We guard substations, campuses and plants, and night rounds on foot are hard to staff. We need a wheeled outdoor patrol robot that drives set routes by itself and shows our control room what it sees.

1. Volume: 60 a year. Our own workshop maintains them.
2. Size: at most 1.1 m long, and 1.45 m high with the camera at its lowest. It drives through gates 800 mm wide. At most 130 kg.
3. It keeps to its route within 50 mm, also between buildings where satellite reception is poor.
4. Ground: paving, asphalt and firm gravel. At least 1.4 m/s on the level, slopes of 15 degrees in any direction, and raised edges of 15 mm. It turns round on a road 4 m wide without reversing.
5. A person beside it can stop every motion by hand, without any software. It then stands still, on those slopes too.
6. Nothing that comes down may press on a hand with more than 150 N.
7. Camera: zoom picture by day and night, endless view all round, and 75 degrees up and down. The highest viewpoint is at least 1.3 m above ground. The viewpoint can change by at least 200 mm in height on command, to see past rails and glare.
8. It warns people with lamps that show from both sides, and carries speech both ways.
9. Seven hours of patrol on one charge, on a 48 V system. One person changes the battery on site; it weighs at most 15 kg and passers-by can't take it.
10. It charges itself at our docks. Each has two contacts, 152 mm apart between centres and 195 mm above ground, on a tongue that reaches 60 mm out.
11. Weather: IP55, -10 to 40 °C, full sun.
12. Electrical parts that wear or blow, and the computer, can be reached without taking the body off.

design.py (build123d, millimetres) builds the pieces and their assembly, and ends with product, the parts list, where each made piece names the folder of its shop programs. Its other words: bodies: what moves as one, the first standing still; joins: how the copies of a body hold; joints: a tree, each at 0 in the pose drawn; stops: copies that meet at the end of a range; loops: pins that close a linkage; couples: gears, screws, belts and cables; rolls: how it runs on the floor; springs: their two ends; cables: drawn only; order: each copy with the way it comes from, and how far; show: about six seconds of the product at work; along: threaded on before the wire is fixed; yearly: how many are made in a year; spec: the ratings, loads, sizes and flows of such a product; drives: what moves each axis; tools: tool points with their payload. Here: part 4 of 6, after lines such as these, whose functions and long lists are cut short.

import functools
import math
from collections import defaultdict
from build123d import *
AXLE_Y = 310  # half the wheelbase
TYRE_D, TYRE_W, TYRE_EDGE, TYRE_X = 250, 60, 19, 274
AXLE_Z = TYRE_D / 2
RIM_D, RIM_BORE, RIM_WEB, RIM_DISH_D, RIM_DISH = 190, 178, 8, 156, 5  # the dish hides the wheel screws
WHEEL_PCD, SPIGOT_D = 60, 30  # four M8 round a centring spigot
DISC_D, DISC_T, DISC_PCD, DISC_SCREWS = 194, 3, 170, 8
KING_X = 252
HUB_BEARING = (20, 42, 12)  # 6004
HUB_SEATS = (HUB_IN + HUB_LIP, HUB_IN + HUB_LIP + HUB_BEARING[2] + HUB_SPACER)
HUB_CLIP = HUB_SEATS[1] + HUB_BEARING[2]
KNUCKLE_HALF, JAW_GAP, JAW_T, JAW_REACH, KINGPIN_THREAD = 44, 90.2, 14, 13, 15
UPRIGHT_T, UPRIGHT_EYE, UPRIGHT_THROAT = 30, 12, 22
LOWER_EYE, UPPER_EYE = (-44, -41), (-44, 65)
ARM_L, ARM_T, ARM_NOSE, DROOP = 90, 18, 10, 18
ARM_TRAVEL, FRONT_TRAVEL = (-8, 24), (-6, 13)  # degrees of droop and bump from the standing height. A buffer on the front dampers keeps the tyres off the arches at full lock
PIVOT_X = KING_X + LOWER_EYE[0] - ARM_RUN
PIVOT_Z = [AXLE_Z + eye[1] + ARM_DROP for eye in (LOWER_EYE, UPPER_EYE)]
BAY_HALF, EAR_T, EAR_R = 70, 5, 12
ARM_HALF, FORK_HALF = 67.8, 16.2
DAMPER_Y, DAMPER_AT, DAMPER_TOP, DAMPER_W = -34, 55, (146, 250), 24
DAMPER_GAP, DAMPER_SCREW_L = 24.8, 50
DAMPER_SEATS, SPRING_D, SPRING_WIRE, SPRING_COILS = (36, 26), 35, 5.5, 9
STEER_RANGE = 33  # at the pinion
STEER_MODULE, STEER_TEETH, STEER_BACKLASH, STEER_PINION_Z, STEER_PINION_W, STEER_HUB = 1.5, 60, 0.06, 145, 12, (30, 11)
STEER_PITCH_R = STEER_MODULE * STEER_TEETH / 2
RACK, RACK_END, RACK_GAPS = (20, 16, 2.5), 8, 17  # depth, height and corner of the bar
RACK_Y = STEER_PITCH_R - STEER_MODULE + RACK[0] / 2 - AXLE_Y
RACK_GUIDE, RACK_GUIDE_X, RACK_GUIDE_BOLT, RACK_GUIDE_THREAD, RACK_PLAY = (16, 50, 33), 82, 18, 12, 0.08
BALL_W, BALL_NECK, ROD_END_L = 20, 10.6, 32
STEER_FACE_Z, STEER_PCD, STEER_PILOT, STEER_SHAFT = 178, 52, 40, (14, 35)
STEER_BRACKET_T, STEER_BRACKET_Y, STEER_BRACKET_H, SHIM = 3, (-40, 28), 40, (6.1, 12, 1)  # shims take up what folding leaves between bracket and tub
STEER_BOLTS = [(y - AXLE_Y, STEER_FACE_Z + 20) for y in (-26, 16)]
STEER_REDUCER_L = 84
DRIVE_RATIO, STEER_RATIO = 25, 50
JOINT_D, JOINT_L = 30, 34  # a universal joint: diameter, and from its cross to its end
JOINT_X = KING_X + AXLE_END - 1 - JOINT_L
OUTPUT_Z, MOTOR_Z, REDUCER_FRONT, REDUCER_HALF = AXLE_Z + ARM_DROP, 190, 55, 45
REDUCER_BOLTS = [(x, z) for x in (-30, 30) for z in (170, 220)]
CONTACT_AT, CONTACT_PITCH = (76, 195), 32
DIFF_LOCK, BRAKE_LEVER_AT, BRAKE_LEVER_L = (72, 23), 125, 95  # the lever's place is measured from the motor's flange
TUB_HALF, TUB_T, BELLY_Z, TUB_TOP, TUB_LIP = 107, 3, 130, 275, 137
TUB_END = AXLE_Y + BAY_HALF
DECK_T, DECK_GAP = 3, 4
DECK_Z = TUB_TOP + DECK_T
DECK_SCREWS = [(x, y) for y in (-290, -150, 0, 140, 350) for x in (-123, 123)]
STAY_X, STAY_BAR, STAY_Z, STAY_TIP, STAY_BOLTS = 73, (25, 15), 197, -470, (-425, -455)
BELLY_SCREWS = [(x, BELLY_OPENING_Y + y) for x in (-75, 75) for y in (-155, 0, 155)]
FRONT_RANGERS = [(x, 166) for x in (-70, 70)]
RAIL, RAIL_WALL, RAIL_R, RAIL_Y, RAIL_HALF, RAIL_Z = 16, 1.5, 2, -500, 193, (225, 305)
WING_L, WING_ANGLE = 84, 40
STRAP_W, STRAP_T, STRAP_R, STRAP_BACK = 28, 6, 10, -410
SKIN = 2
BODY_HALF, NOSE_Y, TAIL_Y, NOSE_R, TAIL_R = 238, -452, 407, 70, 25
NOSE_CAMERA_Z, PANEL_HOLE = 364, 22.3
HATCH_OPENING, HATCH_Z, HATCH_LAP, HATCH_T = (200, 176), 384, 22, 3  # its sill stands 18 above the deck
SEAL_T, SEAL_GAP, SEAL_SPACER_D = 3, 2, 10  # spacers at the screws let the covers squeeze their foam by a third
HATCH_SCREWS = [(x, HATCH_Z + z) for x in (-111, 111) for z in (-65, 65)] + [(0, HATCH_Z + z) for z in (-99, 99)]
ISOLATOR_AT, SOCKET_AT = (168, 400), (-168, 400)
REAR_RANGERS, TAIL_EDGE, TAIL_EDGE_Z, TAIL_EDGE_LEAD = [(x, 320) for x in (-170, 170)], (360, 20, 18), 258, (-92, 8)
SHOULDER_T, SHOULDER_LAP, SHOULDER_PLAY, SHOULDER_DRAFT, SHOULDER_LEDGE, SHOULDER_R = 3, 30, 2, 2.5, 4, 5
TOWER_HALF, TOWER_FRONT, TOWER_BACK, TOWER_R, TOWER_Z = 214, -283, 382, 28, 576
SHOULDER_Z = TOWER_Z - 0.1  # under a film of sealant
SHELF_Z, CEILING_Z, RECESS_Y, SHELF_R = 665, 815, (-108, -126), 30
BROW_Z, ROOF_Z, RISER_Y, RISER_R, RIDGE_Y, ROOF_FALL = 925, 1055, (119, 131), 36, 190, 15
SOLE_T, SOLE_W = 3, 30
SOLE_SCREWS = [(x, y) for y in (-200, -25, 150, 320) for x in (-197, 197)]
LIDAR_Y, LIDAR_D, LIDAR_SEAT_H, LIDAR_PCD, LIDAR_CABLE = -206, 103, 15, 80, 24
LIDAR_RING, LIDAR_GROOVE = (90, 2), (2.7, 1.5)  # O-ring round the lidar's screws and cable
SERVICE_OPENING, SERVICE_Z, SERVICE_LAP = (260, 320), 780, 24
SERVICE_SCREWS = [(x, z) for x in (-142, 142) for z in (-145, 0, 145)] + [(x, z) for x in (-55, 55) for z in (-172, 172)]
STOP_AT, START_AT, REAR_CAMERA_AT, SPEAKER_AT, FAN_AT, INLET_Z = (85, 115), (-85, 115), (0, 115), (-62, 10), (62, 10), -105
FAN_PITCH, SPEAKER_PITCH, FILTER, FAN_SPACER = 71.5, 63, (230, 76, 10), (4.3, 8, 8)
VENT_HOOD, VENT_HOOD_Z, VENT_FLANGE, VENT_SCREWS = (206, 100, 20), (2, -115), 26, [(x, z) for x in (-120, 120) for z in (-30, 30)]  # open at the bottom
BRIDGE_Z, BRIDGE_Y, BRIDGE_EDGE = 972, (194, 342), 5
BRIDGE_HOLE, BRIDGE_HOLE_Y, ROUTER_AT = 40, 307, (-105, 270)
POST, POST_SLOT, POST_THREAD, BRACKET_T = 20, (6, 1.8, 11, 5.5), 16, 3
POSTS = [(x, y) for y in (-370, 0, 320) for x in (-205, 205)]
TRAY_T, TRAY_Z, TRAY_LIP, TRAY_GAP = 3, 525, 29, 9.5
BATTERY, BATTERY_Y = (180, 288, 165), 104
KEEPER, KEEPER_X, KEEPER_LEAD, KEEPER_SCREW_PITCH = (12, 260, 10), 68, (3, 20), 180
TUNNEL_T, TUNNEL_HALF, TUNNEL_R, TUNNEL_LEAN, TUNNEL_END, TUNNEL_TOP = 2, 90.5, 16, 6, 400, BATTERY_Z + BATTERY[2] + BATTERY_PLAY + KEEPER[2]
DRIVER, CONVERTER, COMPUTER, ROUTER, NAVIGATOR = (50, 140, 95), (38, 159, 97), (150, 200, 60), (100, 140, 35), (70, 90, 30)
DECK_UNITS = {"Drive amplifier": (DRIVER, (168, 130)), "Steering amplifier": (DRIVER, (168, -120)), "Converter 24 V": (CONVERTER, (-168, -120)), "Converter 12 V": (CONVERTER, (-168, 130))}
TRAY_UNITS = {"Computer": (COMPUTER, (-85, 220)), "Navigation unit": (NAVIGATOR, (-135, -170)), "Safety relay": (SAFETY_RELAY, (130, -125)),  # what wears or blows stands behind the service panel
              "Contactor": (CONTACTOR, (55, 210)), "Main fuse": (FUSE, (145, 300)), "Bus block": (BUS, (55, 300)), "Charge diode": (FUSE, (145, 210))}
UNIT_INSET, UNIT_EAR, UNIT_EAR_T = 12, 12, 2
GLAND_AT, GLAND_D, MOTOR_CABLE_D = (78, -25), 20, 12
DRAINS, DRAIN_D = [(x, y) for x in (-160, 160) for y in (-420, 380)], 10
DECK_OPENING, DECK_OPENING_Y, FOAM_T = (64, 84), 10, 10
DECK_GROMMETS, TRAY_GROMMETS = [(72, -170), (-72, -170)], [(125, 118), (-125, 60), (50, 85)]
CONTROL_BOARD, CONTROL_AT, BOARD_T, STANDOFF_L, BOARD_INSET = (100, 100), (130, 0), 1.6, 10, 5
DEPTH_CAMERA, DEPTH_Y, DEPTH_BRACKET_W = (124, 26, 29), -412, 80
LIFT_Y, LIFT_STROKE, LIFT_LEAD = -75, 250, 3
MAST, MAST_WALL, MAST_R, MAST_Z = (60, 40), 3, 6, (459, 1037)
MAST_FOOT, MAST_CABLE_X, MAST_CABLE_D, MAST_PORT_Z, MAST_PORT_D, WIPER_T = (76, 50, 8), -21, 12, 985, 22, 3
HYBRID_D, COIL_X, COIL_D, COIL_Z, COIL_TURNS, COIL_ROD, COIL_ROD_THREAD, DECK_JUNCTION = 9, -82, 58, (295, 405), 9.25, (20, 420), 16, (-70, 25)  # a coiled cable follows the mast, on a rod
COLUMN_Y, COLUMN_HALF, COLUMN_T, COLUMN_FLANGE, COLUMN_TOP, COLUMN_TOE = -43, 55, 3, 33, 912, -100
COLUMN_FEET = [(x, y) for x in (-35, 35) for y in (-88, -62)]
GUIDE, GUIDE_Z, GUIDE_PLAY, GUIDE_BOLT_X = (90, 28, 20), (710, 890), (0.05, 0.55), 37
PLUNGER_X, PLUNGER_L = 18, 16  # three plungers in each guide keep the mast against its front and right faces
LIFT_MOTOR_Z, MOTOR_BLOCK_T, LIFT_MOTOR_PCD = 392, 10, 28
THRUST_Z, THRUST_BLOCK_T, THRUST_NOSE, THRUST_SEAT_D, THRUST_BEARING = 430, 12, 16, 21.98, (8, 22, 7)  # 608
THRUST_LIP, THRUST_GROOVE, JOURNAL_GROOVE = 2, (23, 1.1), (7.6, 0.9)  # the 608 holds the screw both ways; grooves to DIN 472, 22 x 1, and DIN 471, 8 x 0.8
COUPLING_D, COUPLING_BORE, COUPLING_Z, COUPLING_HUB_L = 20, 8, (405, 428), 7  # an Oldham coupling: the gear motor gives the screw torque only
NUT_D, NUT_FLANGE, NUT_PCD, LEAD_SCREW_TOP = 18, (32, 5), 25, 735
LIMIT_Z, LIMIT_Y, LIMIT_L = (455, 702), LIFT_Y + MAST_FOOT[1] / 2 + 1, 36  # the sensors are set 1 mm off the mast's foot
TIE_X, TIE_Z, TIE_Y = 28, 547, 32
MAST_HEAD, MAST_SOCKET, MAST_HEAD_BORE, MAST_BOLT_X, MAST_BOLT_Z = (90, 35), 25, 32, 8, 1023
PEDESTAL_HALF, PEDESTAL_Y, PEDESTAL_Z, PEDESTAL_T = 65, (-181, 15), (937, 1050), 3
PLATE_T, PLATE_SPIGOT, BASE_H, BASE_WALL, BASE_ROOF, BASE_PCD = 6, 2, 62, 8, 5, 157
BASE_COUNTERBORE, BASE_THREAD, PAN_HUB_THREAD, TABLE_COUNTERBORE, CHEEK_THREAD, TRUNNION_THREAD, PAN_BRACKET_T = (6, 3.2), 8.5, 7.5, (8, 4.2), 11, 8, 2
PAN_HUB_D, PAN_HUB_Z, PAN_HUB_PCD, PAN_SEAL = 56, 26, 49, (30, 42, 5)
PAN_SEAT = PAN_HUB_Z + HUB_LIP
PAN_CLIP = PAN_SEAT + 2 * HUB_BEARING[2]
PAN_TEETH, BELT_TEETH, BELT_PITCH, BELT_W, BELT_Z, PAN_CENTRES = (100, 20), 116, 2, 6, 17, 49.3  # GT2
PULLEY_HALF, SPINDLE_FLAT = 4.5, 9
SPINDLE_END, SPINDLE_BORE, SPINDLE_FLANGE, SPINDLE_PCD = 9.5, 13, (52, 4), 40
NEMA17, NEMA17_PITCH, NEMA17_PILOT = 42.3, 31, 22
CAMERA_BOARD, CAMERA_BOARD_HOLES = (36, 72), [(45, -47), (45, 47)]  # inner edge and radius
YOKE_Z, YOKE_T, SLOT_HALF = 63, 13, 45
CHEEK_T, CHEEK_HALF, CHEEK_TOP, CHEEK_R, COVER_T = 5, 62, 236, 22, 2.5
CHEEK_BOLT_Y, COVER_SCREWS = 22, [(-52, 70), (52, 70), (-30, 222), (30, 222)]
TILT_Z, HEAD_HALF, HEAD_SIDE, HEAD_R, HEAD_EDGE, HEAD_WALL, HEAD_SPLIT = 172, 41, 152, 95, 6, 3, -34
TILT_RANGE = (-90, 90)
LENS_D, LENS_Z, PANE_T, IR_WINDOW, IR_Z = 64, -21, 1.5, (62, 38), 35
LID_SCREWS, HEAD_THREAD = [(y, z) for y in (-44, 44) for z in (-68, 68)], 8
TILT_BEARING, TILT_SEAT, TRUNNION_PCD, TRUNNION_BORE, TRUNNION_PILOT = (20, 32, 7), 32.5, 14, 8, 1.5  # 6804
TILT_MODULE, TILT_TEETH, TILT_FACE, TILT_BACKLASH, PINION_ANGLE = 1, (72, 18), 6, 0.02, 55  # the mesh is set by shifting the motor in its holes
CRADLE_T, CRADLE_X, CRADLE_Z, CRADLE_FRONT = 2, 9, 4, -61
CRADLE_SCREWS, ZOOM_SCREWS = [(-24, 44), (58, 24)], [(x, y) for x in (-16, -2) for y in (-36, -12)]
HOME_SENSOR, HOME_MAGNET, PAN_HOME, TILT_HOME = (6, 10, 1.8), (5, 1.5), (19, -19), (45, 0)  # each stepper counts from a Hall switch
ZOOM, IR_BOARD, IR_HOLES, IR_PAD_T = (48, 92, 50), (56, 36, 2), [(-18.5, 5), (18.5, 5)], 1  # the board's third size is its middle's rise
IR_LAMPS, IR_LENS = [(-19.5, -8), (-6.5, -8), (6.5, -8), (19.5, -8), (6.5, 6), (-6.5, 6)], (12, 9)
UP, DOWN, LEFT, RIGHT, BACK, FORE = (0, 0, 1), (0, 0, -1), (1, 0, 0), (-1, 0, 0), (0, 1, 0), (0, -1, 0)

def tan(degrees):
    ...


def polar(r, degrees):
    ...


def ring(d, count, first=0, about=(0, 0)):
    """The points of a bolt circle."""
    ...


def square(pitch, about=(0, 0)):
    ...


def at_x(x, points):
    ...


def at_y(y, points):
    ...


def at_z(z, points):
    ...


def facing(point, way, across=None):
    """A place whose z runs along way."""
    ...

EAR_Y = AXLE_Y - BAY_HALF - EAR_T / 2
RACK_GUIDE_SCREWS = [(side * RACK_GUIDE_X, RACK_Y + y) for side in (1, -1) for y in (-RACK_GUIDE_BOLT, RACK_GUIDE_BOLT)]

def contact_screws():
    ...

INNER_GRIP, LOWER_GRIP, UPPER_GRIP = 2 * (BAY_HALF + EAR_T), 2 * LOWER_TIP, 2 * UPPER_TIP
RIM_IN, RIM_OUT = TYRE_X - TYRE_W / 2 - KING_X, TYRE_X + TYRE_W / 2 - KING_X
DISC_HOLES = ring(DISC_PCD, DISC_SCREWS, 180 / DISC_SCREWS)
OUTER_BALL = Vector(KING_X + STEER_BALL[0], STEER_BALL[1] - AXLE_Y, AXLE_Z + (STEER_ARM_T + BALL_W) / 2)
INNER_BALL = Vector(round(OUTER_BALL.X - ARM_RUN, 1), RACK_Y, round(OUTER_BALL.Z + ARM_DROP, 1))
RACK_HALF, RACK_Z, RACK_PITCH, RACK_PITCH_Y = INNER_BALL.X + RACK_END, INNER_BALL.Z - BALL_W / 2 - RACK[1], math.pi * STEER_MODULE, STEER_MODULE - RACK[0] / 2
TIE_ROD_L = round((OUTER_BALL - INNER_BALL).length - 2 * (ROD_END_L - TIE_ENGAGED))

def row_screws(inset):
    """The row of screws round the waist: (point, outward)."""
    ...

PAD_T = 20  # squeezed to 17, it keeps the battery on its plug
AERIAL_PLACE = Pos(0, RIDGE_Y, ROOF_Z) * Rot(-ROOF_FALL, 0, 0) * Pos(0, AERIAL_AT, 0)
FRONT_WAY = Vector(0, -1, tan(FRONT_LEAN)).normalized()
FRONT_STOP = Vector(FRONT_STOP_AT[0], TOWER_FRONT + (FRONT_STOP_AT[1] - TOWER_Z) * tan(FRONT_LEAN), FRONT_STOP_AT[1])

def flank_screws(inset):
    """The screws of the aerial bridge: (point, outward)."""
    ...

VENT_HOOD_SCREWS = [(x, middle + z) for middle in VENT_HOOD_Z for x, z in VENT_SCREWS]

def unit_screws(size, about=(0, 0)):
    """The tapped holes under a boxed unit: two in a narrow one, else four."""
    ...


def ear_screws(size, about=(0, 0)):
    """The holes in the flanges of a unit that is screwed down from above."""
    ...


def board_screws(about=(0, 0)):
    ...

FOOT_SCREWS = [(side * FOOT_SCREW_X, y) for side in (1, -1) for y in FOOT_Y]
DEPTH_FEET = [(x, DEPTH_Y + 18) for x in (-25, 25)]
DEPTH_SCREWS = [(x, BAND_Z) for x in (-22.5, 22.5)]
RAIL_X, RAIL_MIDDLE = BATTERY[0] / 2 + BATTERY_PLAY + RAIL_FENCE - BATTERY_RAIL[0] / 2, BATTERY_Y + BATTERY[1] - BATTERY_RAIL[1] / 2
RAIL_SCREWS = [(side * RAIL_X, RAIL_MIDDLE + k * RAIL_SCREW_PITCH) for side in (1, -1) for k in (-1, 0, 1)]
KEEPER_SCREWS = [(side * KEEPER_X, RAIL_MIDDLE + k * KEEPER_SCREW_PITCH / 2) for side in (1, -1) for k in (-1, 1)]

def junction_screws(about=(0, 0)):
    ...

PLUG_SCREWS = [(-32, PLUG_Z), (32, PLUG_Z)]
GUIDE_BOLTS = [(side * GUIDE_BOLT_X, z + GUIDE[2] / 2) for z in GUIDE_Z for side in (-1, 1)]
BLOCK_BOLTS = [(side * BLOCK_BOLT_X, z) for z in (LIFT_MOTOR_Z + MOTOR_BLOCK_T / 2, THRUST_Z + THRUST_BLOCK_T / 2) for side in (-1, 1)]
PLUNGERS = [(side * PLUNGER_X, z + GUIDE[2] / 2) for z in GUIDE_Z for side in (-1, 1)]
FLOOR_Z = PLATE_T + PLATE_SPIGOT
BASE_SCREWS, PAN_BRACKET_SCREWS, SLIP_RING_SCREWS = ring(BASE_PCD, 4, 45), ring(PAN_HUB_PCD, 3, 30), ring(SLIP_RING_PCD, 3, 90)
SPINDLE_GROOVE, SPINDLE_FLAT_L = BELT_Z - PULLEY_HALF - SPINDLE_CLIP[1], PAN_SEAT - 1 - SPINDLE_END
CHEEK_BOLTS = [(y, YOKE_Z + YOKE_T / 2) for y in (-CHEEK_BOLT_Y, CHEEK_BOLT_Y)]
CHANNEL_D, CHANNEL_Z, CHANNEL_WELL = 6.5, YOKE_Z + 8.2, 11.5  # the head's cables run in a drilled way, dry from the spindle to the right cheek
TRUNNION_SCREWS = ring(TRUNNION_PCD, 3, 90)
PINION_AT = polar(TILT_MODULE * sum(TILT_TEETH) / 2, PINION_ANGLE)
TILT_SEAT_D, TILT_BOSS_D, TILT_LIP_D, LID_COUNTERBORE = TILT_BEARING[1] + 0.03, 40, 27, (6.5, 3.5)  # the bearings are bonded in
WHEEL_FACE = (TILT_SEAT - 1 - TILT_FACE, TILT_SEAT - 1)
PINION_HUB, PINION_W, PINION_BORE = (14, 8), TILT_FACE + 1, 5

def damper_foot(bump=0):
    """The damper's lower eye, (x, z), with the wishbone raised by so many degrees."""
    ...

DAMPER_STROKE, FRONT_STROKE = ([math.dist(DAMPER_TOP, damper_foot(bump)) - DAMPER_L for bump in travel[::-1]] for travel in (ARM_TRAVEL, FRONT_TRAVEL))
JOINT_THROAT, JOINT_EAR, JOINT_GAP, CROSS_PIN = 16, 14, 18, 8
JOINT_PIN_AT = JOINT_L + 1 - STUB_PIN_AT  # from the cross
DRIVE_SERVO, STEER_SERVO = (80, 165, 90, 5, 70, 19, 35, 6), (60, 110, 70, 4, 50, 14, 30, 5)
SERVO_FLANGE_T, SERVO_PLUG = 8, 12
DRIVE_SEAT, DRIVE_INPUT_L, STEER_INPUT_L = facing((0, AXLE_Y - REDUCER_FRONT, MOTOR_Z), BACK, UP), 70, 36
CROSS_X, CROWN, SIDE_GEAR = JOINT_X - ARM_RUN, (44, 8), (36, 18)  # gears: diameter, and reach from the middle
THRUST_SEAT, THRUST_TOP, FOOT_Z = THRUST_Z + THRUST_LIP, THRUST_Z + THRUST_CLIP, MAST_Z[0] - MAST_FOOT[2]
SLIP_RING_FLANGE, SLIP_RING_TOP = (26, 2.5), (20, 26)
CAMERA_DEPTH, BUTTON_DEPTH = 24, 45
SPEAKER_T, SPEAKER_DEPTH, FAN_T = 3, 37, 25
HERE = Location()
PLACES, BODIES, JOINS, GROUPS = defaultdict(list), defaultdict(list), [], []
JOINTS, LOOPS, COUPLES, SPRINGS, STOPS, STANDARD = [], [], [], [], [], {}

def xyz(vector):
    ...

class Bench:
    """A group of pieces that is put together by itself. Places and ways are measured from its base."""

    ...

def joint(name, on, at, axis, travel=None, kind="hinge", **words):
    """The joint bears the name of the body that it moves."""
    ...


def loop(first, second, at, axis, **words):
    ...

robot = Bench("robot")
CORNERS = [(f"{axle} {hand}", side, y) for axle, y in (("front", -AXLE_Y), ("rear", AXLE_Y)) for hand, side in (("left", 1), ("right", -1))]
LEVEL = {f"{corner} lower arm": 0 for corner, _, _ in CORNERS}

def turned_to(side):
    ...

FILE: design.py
def weld_chassis():
    tub = robot.put("Tub")
    robot.clinch(6, tub, at_z(TUB_TOP - TUB_T, DECK_SCREWS), DOWN)
    robot.clinch(5, tub, at_z(BELLY_Z + TUB_T, BELLY_SCREWS), UP)
    front = robot.put("Front plate", (0, -TUB_END - EAR_T, 0), FORE, 10, weld=[tub])
    rear = robot.put("Rear plate", (0, TUB_END, 0), BACK, 10, weld=[tub])
    for _, side, y in CORNERS:
        robot.put("Pivot ear", Pos(0, math.copysign(EAR_Y, y), 0) * turned_to(side), (side, 0, 0), 25, weld=[tub])
        for name, flank in (("Damper head ear", -1), ("Damper nut ear", 1)):
            robot.put(name, Pos(0, y + DAMPER_Y + flank * (DAMPER_GAP + EAR_T) / 2, 0) * turned_to(side), (side, 0, 0), 10, weld=[tub])
    for side in (1, -1):
        robot.put("Bumper stay", (side * STAY_X, 0, STAY_Z), FORE, 10, weld=[front])
    for side in (1, -1):
        robot.put("Charge contact", facing((side * CONTACT_AT[0], TUB_END + EAR_T, CONTACT_AT[1]), BACK, RIGHT), BACK, 10)
    robot.screws("Cap", 5, 12, at_y(TUB_END, contact_screws()), FORE)
    robot.sleeve("Tail sleeve", rear, (TAIL_EDGE_LEAD[0], TUB_END + EAR_T, TAIL_EDGE_Z), BACK)
    for point in at_y(-TUB_END - EAR_T, FRONT_RANGERS):
        robot.panel_device(["Ranger"], point, FORE, EAR_T, CAMERA_DEPTH)


def fit_servo(bench, name, servo, seat, way):
    """The motor goes on its reducer."""
    _, _, pcd, bolt, _, _, reach, _ = servo
    bench.step([bench.copy(f"{name} motor", seat), bench.copy(f"{name} rotor", seat, f"{name.lower()} rotor")], way, reach + 2)
    bench.screws("Cap", bolt, 16, [(seat * Pos(point)).position for point in at_z(-SERVO_FLANGE_T, ring(pcd, 4, 45))], way)
    joint(f"{name.lower()} rotor", "frame", seat.position, -Vector(way))


def fit_drive():
    drive = Bench("drive")
    crown = drive.copy("Differential crown", facing((-CROWN[1], AXLE_Y, OUTPUT_Z), LEFT), "rear axle")
    outputs = [drive.copy("Differential output", facing((0, y, OUTPUT_Z), (side, 0, 0), BACK), f"{corner} output") for corner, side, y in CORNERS[2:]]
    lock = drive.copy("Differential lock", facing((-REDUCER_HALF, AXLE_Y, OUTPUT_Z), RIGHT))
    drive.step([drive.copy("Differential"), drive.copy("Differential input", DRIVE_SEAT, "drive rotor"), crown, lock, *outputs])
    fit_servo(drive, "Drive", DRIVE_SERVO, DRIVE_SEAT, FORE)
    robot.fit(drive, UP, 180)
    robot.screws("Cap", 8, 20, at_y(TUB_END + EAR_T, REDUCER_BOLTS), BACK)
    robot.put("Brake lever", facing((DRIVE_SEAT * Pos(0, -DRIVE_SERVO[0] / 2, -BRAKE_LEVER_AT)).position, RIGHT), RIGHT, 85)
    joint("rear axle", "frame", (0, AXLE_Y, OUTPUT_Z), LEFT)
    COUPLES.append({"follows": "drive rotor", "drive": "rear axle", "ratio": DRIVE_RATIO, "between": ["Differential input-1", crown], "unit": True})
    COUPLES.extend({"follows": f"{corner} output", "drive": "rear axle", "ratio": 1, "between": [output, crown], "unit": True} for (corner, _, _), output in zip(CORNERS[2:], outputs))


STEER_SEAT = facing((0, -AXLE_Y, STEER_FACE_Z + STEER_REDUCER_L), DOWN, RIGHT)


def fit_steering():
    for side in (1, -1):
        robot.put("Rack guide", (side * RACK_GUIDE_X, RACK_Y, BELLY_Z + TUB_T), UP, 150)
    robot.screws("Button", 5, 12, at_z(BELLY_Z, RACK_GUIDE_SCREWS), DOWN)
    rack = robot.put("Steering rack", (0, RACK_Y, RACK_Z), LEFT, RACK_HALF + TUB_LIP, "rack")
    steering = Bench("steering gear")
    bracket = steering.put("Steering bracket")
    half = TUB_HALF - TUB_T - SHIM[2] - STEER_BRACKET_T
    for side in (1, -1):
        steering.clinch(6, bracket, at_x(side * half, STEER_BOLTS), (-side, 0, 0))
    steering.step([steering.copy("Planetary case", STEER_SEAT), steering.copy("Planetary input", STEER_SEAT, "steering rotor"),
                   steering.copy("Planetary output", STEER_SEAT * Rot(0, 0, 180), "steering")], UP, 40)
    steering.screws("Cap", 5, 12, at_z(STEER_FACE_Z - STEER_BRACKET_T, ring(STEER_PCD, 4, 45, (0, -AXLE_Y))), DOWN)
    fit_servo(steering, "Steering", STEER_SERVO, STEER_SEAT, UP)
    pinion = steering.put("Steering pinion", (0, -AXLE_Y, STEER_PINION_Z), DOWN, 28, "steering")
    steering.screws("Set", 6, 10, [(0, -AXLE_Y - STEER_SHAFT[0] / 2 - 9.99, STEER_PINION_Z + STEER_PINION_W + STEER_HUB[1] / 2)], FORE, "steering")
    robot.fit(steering, UP, 140)
    for side in (1, -1):
        robot.step([robot.copy("Shim", facing(point, (-side, 0, 0))) for point in at_x(side * (TUB_HALF - TUB_T), STEER_BOLTS)], UP, 90)
        robot.screws("Button", 6, 12, at_x(side * TUB_HALF, STEER_BOLTS), (side, 0, 0))
    joint("steering", "frame", (0, -AXLE_Y, STEER_PINION_Z), UP, (-STEER_RANGE, STEER_RANGE), after=LEVEL)
    joint("rack", "frame", (0, RACK_Y, RACK_Z + RACK[1] / 2), LEFT, kind="slide")
    COUPLES.append({"follows": "rack", "drive": "steering", "ratio": round(-math.radians(STEER_PITCH_R), 5), "between": [rack, pinion]})
    COUPLES.append({"follows": "steering rotor", "drive": "steering", "ratio": -STEER_RATIO, "between": ["Planetary input-1", "Planetary output-1"], "unit": True})


def fit_wishbones(corner, side, y):
    out, end = (side, 0, 0), (0, math.copysign(1, y), 0)
    top, foot = (Vector(side * x, y + DAMPER_Y, z) for x, z in (DAMPER_TOP, damper_foot()))
    along = (foot - top).normalized()
    place = facing(top, along, BACK)
    travel, stroke = (FRONT_TRAVEL, FRONT_STROKE) if y < 0 else (ARM_TRAVEL, DAMPER_STROKE)
    spacer = [robot.copy("Stroke spacer", place, f"{corner} damper rod")] if y < 0 else []
    name = "Front damper" if y < 0 else "Damper"
    body, rod, spring, *_ = robot.step([robot.copy(f"{name} body", place, f"{corner} damper"), robot.copy(f"{name} rod", place, f"{corner} damper rod"),
                                        robot.copy(f"{name} spring", place * Pos(0, 0, DAMPER_SEATS[0]), f"{corner} damper"), *spacer], out, 45)
    robot.put("Shoulder screw 30", facing(top + Vector(0, DAMPER_GAP / 2, 0), FORE), FORE, 45)
    robot.put("Damper nut", facing(top + Vector(0, DAMPER_GAP / 2 + EAR_T, 0), BACK), BACK, 10)
    for level, z, way in (("lower", PIVOT_Z[0], DOWN), ("upper", PIVOT_Z[1], out)):
        arm = Bench(f"{corner} {level} arm", f"{corner} {level} arm", Pos(side * PIVOT_X, y, z) * Rot(0, 90 - side * (90 - DROOP), 0))
        wishbone = arm.put(f"{level.title()} wishbone")
        for flank in (FORE, BACK):
            arm.bushes(wishbone, [Vector(flank) * ARM_HALF], flank)
        robot.fit(arm, way, 70)
        robot.step([robot.copy("Arm shim", facing((side * PIVOT_X, y + flank * BAY_HALF, z), (0, -flank, 0))) for flank in (-1, 1)], out, 110)
        robot.pin("Inner pin", INNER_GRIP, (side * PIVOT_X, y, z), end)
    robot.put("Shoulder screw 50", facing((foot.X, y - ARM_HALF + DAMPER_SCREW_L, foot.Z), FORE), FORE, 66, f"{corner} lower arm")
    joint(f"{corner} lower arm", "frame", (side * PIVOT_X, y, PIVOT_Z[0]), (0, -side, 0), travel, **({"after": {"steering": 0}} if y < 0 else {}))  # it droops when the ground falls away under its wheel
    joint(f"{corner} upper arm", "frame", (side * PIVOT_X, y, PIVOT_Z[1]), (0, -side, 0))
    joint(f"{corner} damper", "frame", top, BACK)
    joint(f"{corner} damper rod", f"{corner} damper", foot, along, [round(value, 2) for value in stroke], "slide")
    loop(f"{corner} damper rod", f"{corner} lower arm", foot, BACK)
    SPRINGS.append({"copy": spring, "from": [f"{corner} damper", xyz(top + along * DAMPER_SEATS[0])], "to": [f"{corner} damper rod", xyz(foot - along * DAMPER_SEATS[1])]})
    STOPS.extend({"joint": f"{corner} lower arm", "at": at, "between": [body, other]} for at, other in zip(travel, [rod, *spacer, rod]))


def fit_half_shaft(corner, side, y):
    inner, outer = Vector(side * CROSS_X, y, OUTPUT_Z), Vector(side * JOINT_X, y, AXLE_Z)
    along = (outer - inner).normalized()
    output, yoke, first, shaft, second, wheel = (f"{corner} {name}" for name in ("output", "slip yoke", "inner cross", "half shaft", "outer cross", "wheel"))
    robot.step([robot.copy("Slip yoke", facing(inner, (-side, 0, 0), BACK), yoke), robot.copy("Joint cross", facing(inner, along, BACK), first), robot.copy("Half shaft", facing(inner, along, BACK), shaft),
                robot.copy("Joint cross", facing(outer, along, BACK), second), robot.copy("Joint yoke", facing(outer, (side, 0, 0), BACK), wheel)], (side, 0, 0), 150)
    joint(output, "frame", inner, LEFT)
    joint(yoke, output, inner, LEFT, kind="slide")
    joint(first, yoke, inner, BACK)
    joint(shaft, first, inner, along.cross(Vector(BACK)))
    joint(second, shaft, outer, along.cross(Vector(BACK)))
    for ear in (FORE, BACK):
        loop(second, wheel, outer + Vector(ear) * (JOINT_GAP + JOINT_D) / 4, BACK)


def fit_hub(hub, axle, wheel):
    """Bearings and axle go into a knuckle or upright; the hub's x runs outward."""
    seat = lambda x: Pos(x, 0, 0) * Rot(0, 90, 0)
    hub.bearing(6004, seat(HUB_SEATS[0]), LEFT, 45, wheel)
    hub.put("Outer spacer", seat(HUB_SEATS[0] + HUB_BEARING[2]), LEFT, 32)
    hub.put("Inner spacer", seat(HUB_SEATS[0] + HUB_BEARING[2]), LEFT, 32, wheel)
    hub.bearing(6004, seat(HUB_SEATS[1]), LEFT, 20, wheel)
    hub.put("Bore circlip", seat(HUB_CLIP), LEFT, 8)
    hub.put(axle, seat(0), LEFT, 72, wheel)
    hub.put("Axle nut", Pos(HUB_SEATS[0], 0, 0) * Rot(0, -90, 0), RIGHT, 30, wheel)


def fit_carrier(corner, side, y):
    centre, body, wheel = Pos(side * KING_X, y, AXLE_Z), f"{corner} carrier", f"{corner} wheel"
    carrier = Bench(body, body, centre * turned_to(side))
    casting = carrier.put("Kingpin carrier" if y < 0 else "Rear upright")
    for flank in (FORE, BACK):
        carrier.bushes(casting, at_y(flank[1] * UPRIGHT_T / 2, (LOWER_EYE, UPPER_EYE)), flank)
    lower, upper = (carrier.point((x, 0, z)) for x, z in (LOWER_EYE, UPPER_EYE))
    joint(body, f"{corner} lower arm", lower, BACK)
    loop(body, f"{corner} upper arm", upper, BACK)
    if y < 0:
        knuckle = Bench(f"{corner} knuckle", f"{corner} knuckle", centre * Rot(0, 90 - 90 * side, 0))
        knuckle.put("Knuckle")
        fit_hub(knuckle, "Front axle", wheel)
        for way in (UP, DOWN):
            carrier.bushes(casting, [Vector(way) * (-JAW_GAP / 2)], way)
        carrier.fit(knuckle, LEFT, 50)
        for way in (UP, DOWN):
            carrier.put("Shoulder screw 16", facing(Vector(way) * KNUCKLE_HALF, way), way, 32, knuckle.body)
        joint(knuckle.body, body, centre.position, UP)
    else:
        fit_hub(carrier, "Rear axle", wheel)
        fit_half_shaft(corner, side, y)
    robot.fit(carrier, (side, 0, 0), 50)
    robot.pin("Lower pin", LOWER_GRIP, lower, FORE, f"{corner} lower arm")
    robot.pin("Upper pin", UPPER_GRIP, upper, BACK, f"{corner} upper arm")
    if y < 0:
        robot.screws("Button", 8, 30, [(side * OUTER_BALL.X, OUTER_BALL.Y, OUTER_BALL.Z + BALL_W / 2)], UP, f"{corner} knuckle")
    if y > 0:
        robot.put("Spring pin", facing((side * (JOINT_X + JOINT_PIN_AT), y + JOINT_D / 2, AXLE_Z), BACK), BACK, JOINT_D + 2, wheel, press=[BODIES[wheel][-1]])
    joint(wheel, f"{corner} knuckle" if y < 0 else body, (side * TYRE_X, y, AXLE_Z), LEFT)


def fit_tie_rod(corner, side):
    """It goes on the rack first, and on the knuckle when that is there."""
    inner, outer = (Vector(side * ball.X, ball.Y, ball.Z) for ball in (INNER_BALL, OUTER_BALL))
    along, middle = (outer - inner).normalized(), (inner + outer) / 2
    rod = Bench(f"{corner} tie rod", f"{corner} tie rod")
    rod.put("Tie rod", facing(middle - along * TIE_ROD_L / 2, along, BACK))
    for ball, way, body, hand in ((inner, along, "rack", ""), (outer, -along, f"{corner} knuckle", " LH")):
        rod.put(f"Jam nut{hand}", facing(ball + way * ROD_END_L, way), -way, 20)
        rod.step([rod.copy(f"Rod end{hand}", facing(ball, -way, BACK)), rod.copy(f"Rod end ball{hand}", Pos(ball) * Rot(90, 0, 0), body)], -way, 15)
    robot.fit(rod, path=[[0, 0, 2], [side * 60, 0, 0]])
    robot.screws("Button", 8, 30, [inner + Vector(0, 0, BALL_W / 2)], UP, "rack")
    joint(rod.body, "rack", inner, along, kind="ball")
    loop(rod.body, f"{corner} knuckle", outer, UP, type="ball")


def fit_wheel(corner, side, y):
    wheel = Bench(f"{corner} wheel", f"{corner} wheel", Pos(side * KING_X, y, AXLE_Z) * Rot(0, side * 90, 0))
    rim = wheel.put("Rim")
    JOINS.append([wheel.step([wheel.copy("Tyre"), wheel.copy("Tyre band")], UP, 65)[1], rim, "press"])
    robot.fit(wheel, (side, 0, 0), 60)
    out, spots = (side, 0, 0), lambda z, points: [wheel.point(point) for point in at_z(z, points)]
    robot.screws("Button", 8, 16, spots(RIM_OUT - RIM_DISH, ring(WHEEL_PCD, 4, 45)), out, wheel.body)
    robot.put("Hub disc", wheel.base * Pos(0, 0, RIM_OUT), out, 10, wheel.body)
    robot.several("Disc screw", spots(RIM_OUT + DISC_T, DISC_HOLES), out, 12, wheel.body)

def fit_bumper():
    bumper = Bench("bumper")
    rails = [bumper.put("Bumper rail", (-RAIL_HALF, RAIL_Y, RAIL_Z[0]))]
    post_at = lambda point, turn=0: Pos(point) * Rot(0, 0, turn) * Rot(0, -90, 0)
    uprights = [bumper.put("Bumper upright", post_at((side * (RAIL_HALF - 12), RAIL_Y, RAIL_Z[0] + RAIL / 2)), UP, 10, weld=rails) for side in (1, -1)]
    rails.append(bumper.put("Bumper rail", (-RAIL_HALF, RAIL_Y, RAIL_Z[1]), UP, 10, weld=uprights))
    mouths = []
    for side in (1, -1):
        run, back = polar(1, WING_ANGLE)
        way = Vector(side * run, back, 0)
        roots = [Vector(side * RAIL_HALF, RAIL_Y, z) for z in RAIL_Z]
        wings = [bumper.put("Bumper wing", facing(root, (0, 0, side), way), way, 10, weld=[rail]) for root, rail in zip(roots, rails)]
        foot = roots[0] + way * (WING_L + RAIL / 2) - Vector(0, 0, RAIL / 2)
        end = bumper.put("Bumper end", post_at(foot, side * WING_ANGLE), way, 10, weld=wings)
        mouths += [(facing(point, up, way), up, end) for point, up in ((foot, DOWN), (foot + Vector(0, 0, RAIL_Z[1] - RAIL_Z[0] + RAIL), UP))]
        bumper.put("Bumper strap", (side * STAY_X, 0, 0), BACK, 10, weld=rails)
    for place, up, end in mouths:  # after welding and coating
        bumper.put("Tube plug", place, up, 13, press=[end])
    robot.fit(bumper, FORE, 90)
    robot.screws("Button", 8, 16, [(side * STAY_X, y, STAY_Z - STRAP_T) for side in (1, -1) for y in STAY_BOLTS], DOWN)


def build_lift():
    axis = Pos(0, LIFT_Y, 0)
    lift, motor, thrust, mast = Bench("lift"), Bench("lift motor", base=axis), Bench("thrust block", base=axis), Bench("mast", "lift", axis)
    column, rear = lift.put("Lift column"), COLUMN_Y + COLUMN_T
    lift.clinch(6, column, at_z(DECK_Z + COLUMN_T, COLUMN_FEET), UP)
    lift.clinch(5, column, [(x, COLUMN_Y, TIE_Z) for x in (-TIE_X, TIE_X)], FORE)
    motor.put("Motor block", (0, 0, LIFT_MOTOR_Z))
    motor.step([motor.copy("Lift motor", (0, 0, LIFT_MOTOR_Z)), motor.copy("Lift motor shaft", (0, 0, LIFT_MOTOR_Z), "lift screw")], DOWN, 25)
    motor.screws("Cap", 3, 16, at_z(LIFT_MOTOR_Z + MOTOR_BLOCK_T, ring(LIFT_MOTOR_PCD, 4, 45)), UP)
    hubs = [motor.copy("Coupling", facing((0, 0, z), way, across), "lift screw") for z, way, across in zip(COUPLING_Z, (UP, DOWN), (LEFT, FORE))]
    motor.step([*hubs, motor.copy("Coupling disc", HERE, "lift screw")], UP, 18)
    motor.screws("Set", 4, 6, [(9, 0, COUPLING_Z[0] + COUPLING_HUB_L / 2)], LEFT, "lift screw")
    lift.fit(motor, FORE, 30)
    lift.screws("Cap", 5, 12, at_y(rear, BLOCK_BOLTS[:2]), BACK)
    seat = thrust.put("Thrust block", (0, 0, THRUST_Z))
    JOINS.append([thrust.bearing(608, (0, 0, THRUST_SEAT), UP, 12, "lift screw")[1], seat, "press"])
    thrust.put("Thrust circlip", (0, 0, THRUST_TOP), UP, 5)
    tube = mast.put("Mast")
    foot = mast.put("Mast foot", (0, 0, FOOT_Z), DOWN, 10, weld=[tube])
    mast.put("Mast cap", (0, 0, MAST_Z[1] - MAST_SOCKET), UP, MAST_SOCKET + 2, glue=[tube])
    mast.sleeve("Mast foot sleeve", foot, (MAST_CABLE_X, 0, FOOT_Z), DOWN)
    mast.step([mast.copy("Lead screw", HERE, "lift screw"), mast.copy("Lead nut", (0, 0, FOOT_Z))], DOWN, 290)
    mast.screws("Cap", 3, 12, at_z(FOOT_Z - NUT_FLANGE[1], ring(NUT_PCD, 4, 45)), DOWN)
    mast.fit(thrust, DOWN, 25)
    mast.put("Journal circlip", (0, 0, THRUST_SEAT - JOURNAL_GROOVE[1]), DOWN, 12, "lift screw")
    lift.fit(mast, UP, 35)
    lift.screws("Cap", 5, 12, at_y(rear, BLOCK_BOLTS[2:]), BACK)
    lift.screws("Set", 4, 6, [(0, LIFT_Y - 9, COUPLING_Z[1] - COUPLING_HUB_L / 2)], FORE, "lift screw")
    for z in GUIDE_Z:
        lift.put("Mast guide", (0, LIFT_Y, z), UP, MAST_Z[1] + 5 - z)
    lift.screws("Cap", 6, 16, at_y(rear, GUIDE_BOLTS), BACK)
    lift.several("Guide plunger", at_y(LIFT_Y + MAST[1] / 2, PLUNGERS), BACK, PLUNGER_L + 2)
    lift.several("Guide plunger", [(MAST[0] / 2, LIFT_Y, z + GUIDE[2] / 2) for z in GUIDE_Z], LEFT, PLUNGER_L + 2)
    lift.put("Mast socket", facing((0, LIFT_Y + MAST[1] / 2, MAST_PORT_Z), BACK), BACK, CAMERA_DEPTH + 2, "lift")
    lift.several("Limit sensor", [(0, LIMIT_Y, z) for z in LIMIT_Z], BACK, 12)
    lift.several("Sensor nut", [(0, rear, z) for z in LIMIT_Z], BACK, 32)
    joint("lift", "frame", (0, LIFT_Y, GUIDE_Z[0]), UP, (0, LIFT_STROKE), "slide")
    joint("lift screw", "frame", (0, LIFT_Y, THRUST_TOP), UP)
    COUPLES.append({"follows": "lift screw", "drive": "lift", "ratio": -360 / LIFT_LEAD, "between": ["Lead screw-1", "Lead nut-1"], "unit": True})
    return lift


def fit_deck():
    deck, tunnel = Bench("deck"), Bench("battery tunnel")
    plate = deck.put("Deck")
    deck.clinch(5, plate, at_z(TUB_TOP, FOOT_SCREWS + DEPTH_FEET), DOWN)
    deck.put("Deck seal", HERE, UP, 5, glue=[plate])
    for at in DECK_GROMMETS:
        grommet = deck.put("Grommet", (*at, DECK_Z), UP, 8, snap=[plate])
        deck.put("Grommet plug", (*at, DECK_Z - (DECK_T + FOAM_T) / 2), UP, 12, press=[grommet])
    for at in DRAINS:
        deck.put("Drain valve", (*at, DECK_Z), UP, 16, snap=[plate])
    deck.put("Cable gland", facing((*GLAND_AT, TUB_TOP), DOWN), DOWN, 10)
    deck.put("Gland nut", (*GLAND_AT, DECK_Z), UP, 8)
    for side in (1, -1):
        deck.put("Battery rail", Pos(side * RAIL_X, RAIL_MIDDLE, DECK_Z) * turned_to(side), UP, 10)
    deck.screws("Button", 5, 16, at_z(TUB_TOP, RAIL_SCREWS), DOWN)
    deck.put("Junction block", (*DECK_JUNCTION, DECK_Z), UP, 10)
    deck.screws("Button", 4, 10, at_z(TUB_TOP, junction_screws(DECK_JUNCTION)), DOWN)
    deck.put("Cable rod", (COIL_X, LIFT_Y, DECK_Z), UP, 10)
    deck.step([deck.copy("Post", (*at, DECK_Z)) for at in POSTS], UP, 10)
    deck.screws("Button", 6, 16, at_z(TUB_TOP, [*POSTS, (COIL_X, LIFT_Y)]), DOWN)
    for name, (size, at) in DECK_UNITS.items():
        deck.put(name, (*at, DECK_Z), UP, 20)
        deck.screws("Button", 4, 10, at_z(TUB_TOP, unit_screws(size, at)), DOWN)
    deck.fit(build_lift(), UP, 20)
    deck.screws("Button", 6, 12, at_z(TUB_TOP, COLUMN_FEET), DOWN)
    robot.fit(deck, UP, 110)
    for side in (1, -1):
        robot.put("Motor collar", Pos(0, -AXLE_Y, DECK_Z + (side < 0) * FOAM_T) * Rot(0, 90 - 90 * side, 0), (side, 0, 0), 35, glue=[plate])
    tunnel.clinch(4, tunnel.put("Battery tunnel"), at_y(BATTERY_Y, PLUG_SCREWS), BACK)
    tunnel.step([tunnel.copy("Battery keeper", (side * KEEPER_X, RAIL_MIDDLE, TUNNEL_TOP)) for side in (1, -1)], DOWN, 200)
    tunnel.screws("Button", 4, 10, at_z(TUNNEL_TOP + TUNNEL_T, KEEPER_SCREWS), UP)
    tunnel.put("Battery plug", HERE, FORE, 18)
    tunnel.screws("Cap", 4, 10, at_y(BATTERY_Y - TUNNEL_T - 5, PLUG_SCREWS), FORE)
    robot.fit(tunnel, UP, 250)
    robot.screws("Cap", 6, 12, [(x, y, DECK_Z + (TUNNEL_T if y > BATTERY_Y else 0)) for x, y in DECK_SCREWS], UP)
    robot.put("Belly cover", HERE, DOWN, 20)
    robot.screws("Button", 5, 10, at_z(BELLY_Z - SKIN, BELLY_SCREWS), DOWN)


def fit_lower_shell():
    shell, depth = Bench("lower shell"), Bench("depth camera")
    wall = shell.put("Lower shell")
    for x, y in FOOT_SCREWS:
        shell.put("Shell foot", Pos(0, y, 0) * turned_to(x), (-x, 0, 0), 10, weld=[wall])
    shell.clinch(5, wall, at_y(TAIL_Y - SKIN, HATCH_SCREWS), FORE)
    tape = shell.put("Band tape", HERE, UP, 150, glue=[wall])
    shell.put("Black band", HERE, UP, 150, glue=[tape])
    shell.put("Tail edge", (0, TAIL_Y, TAIL_EDGE_Z), BACK, 10, glue=[wall])
    for point in at_y(TAIL_Y, REAR_RANGERS):
        shell.panel_device(["Ranger"], point, BACK, SKIN, CAMERA_DEPTH)
    shell.panel_device(["Wide camera"], (0, NOSE_Y, NOSE_CAMERA_Z), FORE, SKIN, CAMERA_DEPTH)
    shell.panel_device(["Isolator", "Isolator knob"], *at_y(TAIL_Y, [ISOLATOR_AT]), BACK, SKIN, BUTTON_DEPTH)
    shell.panel_device(["Charge socket"], *at_y(TAIL_Y, [SOCKET_AT]), BACK, SKIN, CAMERA_DEPTH)
    robot.fit(shell, UP, 820)
    robot.screws("Cap", 5, 10, at_z(DECK_Z + SKIN, FOOT_SCREWS), UP)
    depth.put("Depth bracket")
    depth.put("Depth camera", HERE, FORE, 10)
    depth.screws("Button", 4, 8, at_y(DEPTH_Y + BRACKET_T, DEPTH_SCREWS), BACK)
    robot.fit(depth, UP, 260)
    robot.screws("Cap", 5, 10, at_z(DECK_Z + BRACKET_T, DEPTH_FEET), UP)


def row(inset):
    """The waist's screws, by the way they look."""
    ways = defaultdict(list)
    for point, way in row_screws(inset):
        ways[way].append(point)
    return ways.items()


def fit_tray():
    tray, under = Bench("waist tray"), TRAY_Z - TRAY_T
    plate, ties = tray.put("Waist tray"), [(x, TIE_Y) for x in (-TIE_X, TIE_X)]
    for way, points in row(TRAY_GAP + TRAY_T):
        tray.clinch(5, plate, points, -Vector(way))
    for way, points in row(TRAY_GAP):
        middle = (Vector(points[0]) + Vector(points[-1])) / 2
        tray.put("Side tape" if way[0] else "End tape", facing(middle, way, Vector(way).cross(Vector(UP))), way, 10, glue=[plate])
    tray.clinch(5, plate, at_z(under, ties), DOWN)
    for at in TRAY_GROMMETS:
        tray.put("Grommet", (*at, TRAY_Z), UP, 8, snap=[plate])
    for name, (size, at) in TRAY_UNITS.items():
        tray.clinch(4, plate, at_z(under, ear_screws(size, at)), DOWN)
        tray.put(name, (*at, TRAY_Z), UP, 20)
        tray.screws("Button", 4, 8, at_z(TRAY_Z + UNIT_EAR_T, ear_screws(size, at)), UP)
    tray.several("Standoff", at_z(TRAY_Z, board_screws(CONTROL_AT)), UP, 5)
    tray.screws("Button", 3, 8, at_z(under, board_screws(CONTROL_AT)), DOWN)
    tray.put("Control board", (*CONTROL_AT, TRAY_Z + STANDOFF_L), UP, 10)
    tray.screws("Button", 3, 6, at_z(TRAY_Z + STANDOFF_L + BOARD_T, board_screws(CONTROL_AT)), UP)
    robot.fit(tray, UP, 550)
    robot.screws("Button", 6, 16, at_z(TRAY_Z, POSTS), UP)
    robot.put("Column tie", HERE, BACK, 35)
    robot.screws("Cap", 5, 10, at_z(TRAY_Z + BRACKET_T, ties), UP)
    robot.screws("Cap", 5, 10, [(x, COLUMN_Y + COLUMN_T + BRACKET_T, TIE_Z) for x, _ in ties], BACK)


def fit_hood():
    hood, bridge, sole = Bench("hood"), Bench("aerial bridge"), Bench("sole")
    wall = hood.put("Tower wall")
    roof = hood.put("Roof", HERE, DOWN, 490, weld=[wall])
    hood.clinch(4, wall, [(x, TOWER_BACK - SKIN, SERVICE_Z + z) for x, z in SERVICE_SCREWS], FORE)
    plate = bridge.put("Aerial bridge")
    for point, way in flank_screws(2 * SKIN + 0.02):
        bridge.clinch(4, plate, [point], -way)
    bridge.clinch(4, plate, at_z(BRIDGE_Z + SKIN, ear_screws(ROUTER, ROUTER_AT)), UP)
    hood.fit(bridge, DOWN, 460)  # bare metal: it holds the flanks while the rest is welded
    for point, way in flank_screws(0):
        hood.several("Black screw", [point], way, 12)
    liner = hood.put("Recess liner", HERE, DOWN, 250, weld=[wall])
    frame = sole.put("Tower sole", weld=[wall])
    sole.clinch(5, frame, at_z(TOWER_Z + SOLE_T, SOLE_SCREWS), UP)
    hood.fit(sole, DOWN, 10)
    roof_way = Vector(0, tan(ROOF_FALL), 1).normalized()
    hood.put("Aerial", AERIAL_PLACE, roof_way, 15)  # from here on the tower is coated
    hood.step([hood.copy("Aerial nut", AERIAL_PLACE * Pos(0, 0, -SKIN - 2.5))], path=[xyz(roof_way * -63), [0, 0, -400]])
    hood.panel_device(["Stop button", "Stop button head"], FRONT_STOP, FRONT_WAY, SKIN, BUTTON_DEPTH)
    hood.put("Router", facing((*ROUTER_AT, BRIDGE_Z), DOWN, RIGHT), DOWN, 400)
    hood.screws("Button", 4, 8, at_z(BRIDGE_Z - UNIT_EAR_T, ear_screws(ROUTER, ROUTER_AT)), DOWN)
    shoulder = hood.put("Shoulder", HERE, DOWN, 10, glue=[frame])
    JOINS.append([*hood.step([hood.copy("Waist seal")], in_place="wound"), shoulder, "glue"])
    hood.screws("Button", 5, 10, at_z(SHOULDER_Z - SHOULDER_T, SOLE_SCREWS), DOWN)
    hood.put("Lidar seat", (0, LIDAR_Y, SHELF_Z), FORE, 120, glue=[liner])
    hood.put("Lidar O-ring", (0, LIDAR_Y, SHELF_Z + LIDAR_SEAT_H - LIDAR_GROOVE[1] + LIDAR_RING[1] / 2), UP, 5)
    hood.step([hood.copy(f"Lidar {name}", (0, LIDAR_Y, SHELF_Z + LIDAR_SEAT_H)) for name in ("base", "window", "cap")], path=[[0, 0, 3], [0, -120, 0]])
    hood.screws("Cap", 4, 25, at_z(SHELF_Z - SKIN, ring(LIDAR_PCD, 3, 90, (0, LIDAR_Y))), DOWN)
    hood.sleeve("Lidar sleeve", liner, (0, LIDAR_Y, SHELF_Z - SKIN), DOWN, 95)
    robot.fit(hood, UP, 545)
    for way, points in row(0):
        robot.screws("Button", 5, 16, points, way)
    robot.put("Mast wiper", (0, LIFT_Y, BROW_Z), UP, 120, glue=[roof])


SERVICE_PLACE = facing((0, TOWER_BACK + SEAL_GAP, SERVICE_Z), BACK, RIGHT)


def fit_rear_covers():
    door, hatch = Bench("service panel", base=SERVICE_PLACE), Bench("battery hatch", base=facing((0, TAIL_Y + SEAL_GAP, HATCH_Z), BACK, RIGHT))
    plate = door.put("Service panel")
    door.clinch(4, plate, at_z(0, VENT_HOOD_SCREWS), DOWN)
    door.panel_device(["Stop button", "Stop button head"], (*STOP_AT, SKIN), UP, SKIN, BUTTON_DEPTH)
    door.panel_device(["Start button", "Start button head"], (*START_AT, SKIN), UP, SKIN, BUTTON_DEPTH)
    door.panel_device(["Wide camera"], (*REAR_CAMERA_AT, SKIN), UP, SKIN, CAMERA_DEPTH)
    door.put("Loudspeaker", facing((*SPEAKER_AT, 0), DOWN, LEFT), DOWN, 10)
    door.screws("Button", 3, 10, at_z(SKIN, square(SPEAKER_PITCH, SPEAKER_AT)), UP)
    door.nuts(3, at_z(-SPEAKER_T, square(SPEAKER_PITCH, SPEAKER_AT)), DOWN)
    door.put("Outlet filter", facing((*FAN_AT, 0), DOWN, LEFT), DOWN, 10, glue=[plate])
    door.several("Fan spacer", at_z(0, square(FAN_PITCH, FAN_AT)), DOWN, 12)
    door.step([door.copy(name, facing((*FAN_AT, -FAN_SPACER[2]), DOWN, LEFT)) for name in ("Fan frame", "Fan rotor")], DOWN, 10)  # the rotor turns in its frame
    door.screws("Button", 4, 40, at_z(SKIN, square(FAN_PITCH, FAN_AT)), UP)
    door.nuts(4, at_z(-FAN_SPACER[2] - FAN_T, square(FAN_PITCH, FAN_AT)), DOWN)
    door.put("Inlet filter", facing((0, INLET_Z, 0), DOWN, LEFT), DOWN, 10, glue=[plate])
    door.step([door.copy("Vent hood", (0, z, SKIN)) for z in VENT_HOOD_Z], UP, 10)
    door.screws("Button", 4, 8, at_z(2 * SKIN, VENT_HOOD_SCREWS), UP)
    door.seal("Service seal", plate, SERVICE_SCREWS)
    robot.fit(door, BACK, 55)
    robot.screws("Button", 4, 10, [door.point((*at, SKIN)) for at in SERVICE_SCREWS], BACK)
    robot.put("Battery", HERE, BACK, 310, rests=["Battery rail-1", "Battery rail-2"])  # fences, keepers and the hatch's pad shut it in
    lid = hatch.put("Battery hatch")
    hatch.seal("Hatch seal", lid, [(x, z - HATCH_Z) for x, z in HATCH_SCREWS])
    hatch.put("Battery pad", (0, -20, -PAD_T), DOWN, 10, glue=[lid])
    robot.fit(hatch, BACK, 30)
    robot.several("Hatch screw", at_y(TAIL_Y + SEAL_GAP + HATCH_T, HATCH_SCREWS), BACK, 14)


CAMERA_PLACE = Pos(0, LIFT_Y, PEDESTAL_Z[1])
HEAD_PLACE = CAMERA_PLACE * Pos(0, 0, TILT_Z)
PINION_TURN = (PINION_ANGLE + 180 + 180 / TILT_TEETH[1]) % (360 / TILT_TEETH[1])  # a gap faces the wheel's tooth
IR_Y, BOARD_SPACER = CRADLE_FRONT - IR_PAD_T, 6


def build_head():
    head, cradle, lid = (Bench(name, "tilt", HEAD_PLACE) for name in ("head", "cradle", "head lid"))
    along_x = lambda x, y=0, z=0: facing((x, y, z), LEFT, BACK)
    case = head.put("Head case")
    head.put("Lens window", HERE, FORE, 5, glue=[case])
    head.put("Infrared window", HERE, FORE, 5, glue=[case])
    JOINS.append([head.bearing(6804, along_x(TILT_SEAT), RIGHT, 80, "pan")[1], case, "glue"])
    head.put("Tilt wheel", along_x(0), RIGHT, 85, "pan")
    holes = [(x, IR_Z + z) for x, z in IR_HOLES]
    cradle.clinch(3, cradle.put("Head cradle"), at_y(CRADLE_FRONT + CRADLE_T, holes), BACK)
    cradle.put("Zoom block", HERE, DOWN, 12)
    cradle.screws("Button", 3, 6, at_z(CRADLE_Z + CRADLE_T, ZOOM_SCREWS), UP)
    motor = along_x(CRADLE_X, *PINION_AT)
    cradle.step([cradle.copy("Tilt motor", motor), cradle.copy("Tilt rotor", motor * Rot(0, 0, PINION_TURN), "tilt rotor")], RIGHT, 60)
    cradle.screws("Button", 3, 6, at_x(CRADLE_X + CRADLE_T, square(NEMA17_PITCH, PINION_AT)), LEFT)
    pinion = along_x(WHEEL_FACE[0] - 0.5, *PINION_AT) * Rot(0, 0, PINION_TURN)
    cradle.put("Tilt pinion", pinion, LEFT, 20, "tilt rotor")
    cradle.screws("Set", 3, 4, [(pinion * Pos(6, 0, -PINION_HUB[1] / 2)).position], (0, *polar(1, PINION_TURN)), "tilt rotor")
    cradle.put("Lamp pad", facing((0, CRADLE_FRONT, IR_Z), FORE, LEFT), FORE, 10)
    board = cradle.put("Infrared board", facing((0, IR_Y, IR_Z), FORE, LEFT), FORE, 10)
    cradle.screws("Button", 3, 8, at_y(IR_Y - BOARD_T, holes), FORE)
    JOINS.extend([lens, board, "glue"] for lens in cradle.several("Lamp lens", [(x, IR_Y - BOARD_T, IR_Z + z) for x, z in IR_LAMPS], FORE, 10))
    head.fit(cradle, RIGHT, 72)
    head.screws("Cap", 3, 8, at_x(CRADLE_X, CRADLE_SCREWS), RIGHT)
    cover = lid.put("Head lid")
    JOINS.append([lid.bearing(6804, facing((-TILT_SEAT, 0, 0), RIGHT, FORE), LEFT, 10, "pan")[1], cover, "glue"])
    lid.put("Home sensor", facing((HEAD_WALL - HEAD_HALF, *TILT_HOME), LEFT, UP), LEFT, 10, glue=[cover])
    lid.put("Idle trunnion", facing((0, 0, 0), RIGHT, FORE), LEFT, 18, "pan")
    head.fit(lid, RIGHT, 10)
    head.screws("Cap", 3, 10, at_x(LID_COUNTERBORE[1] - HEAD_HALF, LID_SCREWS), RIGHT)
    joint("tilt", "pan", HEAD_PLACE.position, RIGHT, TILT_RANGE)
    joint("tilt rotor", "tilt", head.point((CRADLE_X, *PINION_AT)), RIGHT)
    COUPLES.append({"follows": "tilt rotor", "drive": "tilt", "ratio": TILT_TEETH[0] / TILT_TEETH[1], "between": ["Tilt pinion-1", "Tilt wheel-1"]})
    return head


def build_camera():
    camera, drive, floor = (Bench(name, "lift", CAMERA_PLACE) for name in ("camera", "pan drive", "camera floor"))
    base = camera.put("Camera base")
    camera.put("Display", HERE, FORE, 15, glue=[base])
    for z in (PAN_SEAT, PAN_SEAT + HUB_BEARING[2]):
        camera.bearing(6004, (0, 0, z), UP, BASE_H + 2 - z, "pan")
    camera.put("Bore circlip", (0, 0, PAN_CLIP), UP, 11)
    camera.put("Pan seal", (0, 0, BASE_H - 0.5 - PAN_SEAL[2]), UP, 8, press=[base])
    spindle = camera.put("Pan spindle", HERE, UP, 56, "pan")
    motor, under = facing((0, PAN_CENTRES, PAN_HUB_Z), DOWN, LEFT), PAN_HUB_Z - PAN_BRACKET_T
    drive.put("Pan bracket", (0, 0, under))
    rotor = drive.step([drive.copy("Pan motor", motor), drive.copy("Pan rotor", motor, "pan rotor")], UP, 18)[1]
    drive.screws("Button", 3, 6, at_z(under, square(NEMA17_PITCH, (0, PAN_CENTRES))), DOWN)
    drive.put("Motor pulley", (0, PAN_CENTRES, BELT_Z), DOWN, 13, "pan rotor", glue=[rotor])  # it slides onto the flat with retaining compound, which spares the motor's bearings
    drive.step([drive.copy("Pan belt", (0, 0, BELT_Z))], path=[[0, 30, 0], [0, 0, -15]])  # its wide end goes over the flanged pulley; the large one has no flanges and slides into it
    camera.fit(drive, DOWN, 52)
    camera.screws("Button", 3, 8, at_z(under, PAN_BRACKET_SCREWS), DOWN)
    pulley = camera.put("Pan pulley", (0, 0, BELT_Z), DOWN, 25, "pan", glue=[spindle])  # retaining compound takes the play out of its flat
    camera.put("Home magnet", facing((*PAN_HOME, BELT_Z - PULLEY_HALF), DOWN), DOWN, 10, "pan", glue=[pulley])
    camera.put("Spindle circlip", Pos(0, 0, SPINDLE_GROOVE + 0.1), DOWN, 8, "pan")
    floor.put("Home sensor", (*PAN_HOME, FLOOR_Z), UP, 5, glue=[floor.put("Camera floor")])
    floor.step([floor.copy("Slip ring"), floor.copy("Slip ring rotor", HERE, "pan")], DOWN, 28)
    floor.screws("Cap", 2.5, 8, at_z(-SLIP_RING_FLANGE[1], SLIP_RING_SCREWS), DOWN)
    floor.several("Board spacer", at_z(FLOOR_Z, CAMERA_BOARD_HOLES), UP, 5)
    floor.put("Camera board", (0, 0, FLOOR_Z + BOARD_SPACER), UP, 10)
    floor.screws("Button", 3, 12, at_z(FLOOR_Z + BOARD_SPACER + BOARD_T, CAMERA_BOARD_HOLES), UP)
    camera.fit(floor, DOWN, 30)
    camera.screws("Cap", 3, 10, at_z(BASE_COUNTERBORE[1], BASE_SCREWS), DOWN)
    table = camera.put("Turntable", HERE, UP, 8, "pan", glue=[spindle])
    camera.screws("Cap", 4, 8, at_z(YOKE_Z + YOKE_T - TABLE_COUNTERBORE[1], ring(SPINDLE_PCD, 4, 45)), UP, "pan")
    joint("pan", "lift", CAMERA_PLACE.position, UP)
    joint("pan rotor", "lift", camera.point((0, PAN_CENTRES, BELT_Z)), UP)
    COUPLES.append({"follows": "pan rotor", "drive": "pan", "between": ["Motor pulley-1", "Pan pulley-1"], "belt": "Pan belt-1"})
    for side in (1, -1):
        out, seat = (side, 0, 0), side * (SLOT_HALF + CHEEK_T)
        if side > 0:
            camera.put("Cheek plate", HERE, out, 10, "pan", glue=[table])
        else:
            marked = Bench("right cheek", "pan", CAMERA_PLACE)
            cheek = marked.put("Cheek plate", turned_to(side), glue=[table])
            marked.put("Home magnet", facing((-SLOT_HALF, TILT_HOME[0], TILT_Z + TILT_HOME[1]), LEFT), LEFT, 5, glue=[cheek])
            camera.fit(marked, out, 10)
        camera.screws("Cap", 4, 12, at_x(seat, CHEEK_BOLTS), out, "pan")
        if side > 0:
            camera.fit(build_head(), RIGHT, 10)
        else:
            camera.sleeve("Trunnion sleeve", cheek, (seat, 0, TILT_Z), out, body="pan")
            camera.sleeve("Cheek sleeve", cheek, (seat, 0, CHANNEL_Z), out, body="pan")
        camera.screws("Cap", 3, 10, [(seat, y, TILT_Z + z) for y, z in TRUNNION_SCREWS], out, "pan")
        camera.put("Cheek gasket", turned_to(side), out, 12, "pan")
        camera.put("Cheek cover", turned_to(side), out, 12, "pan")
        camera.screws("Cap", 3, 8, at_x(seat + side * 4, COVER_SCREWS), out, "pan")
    return camera
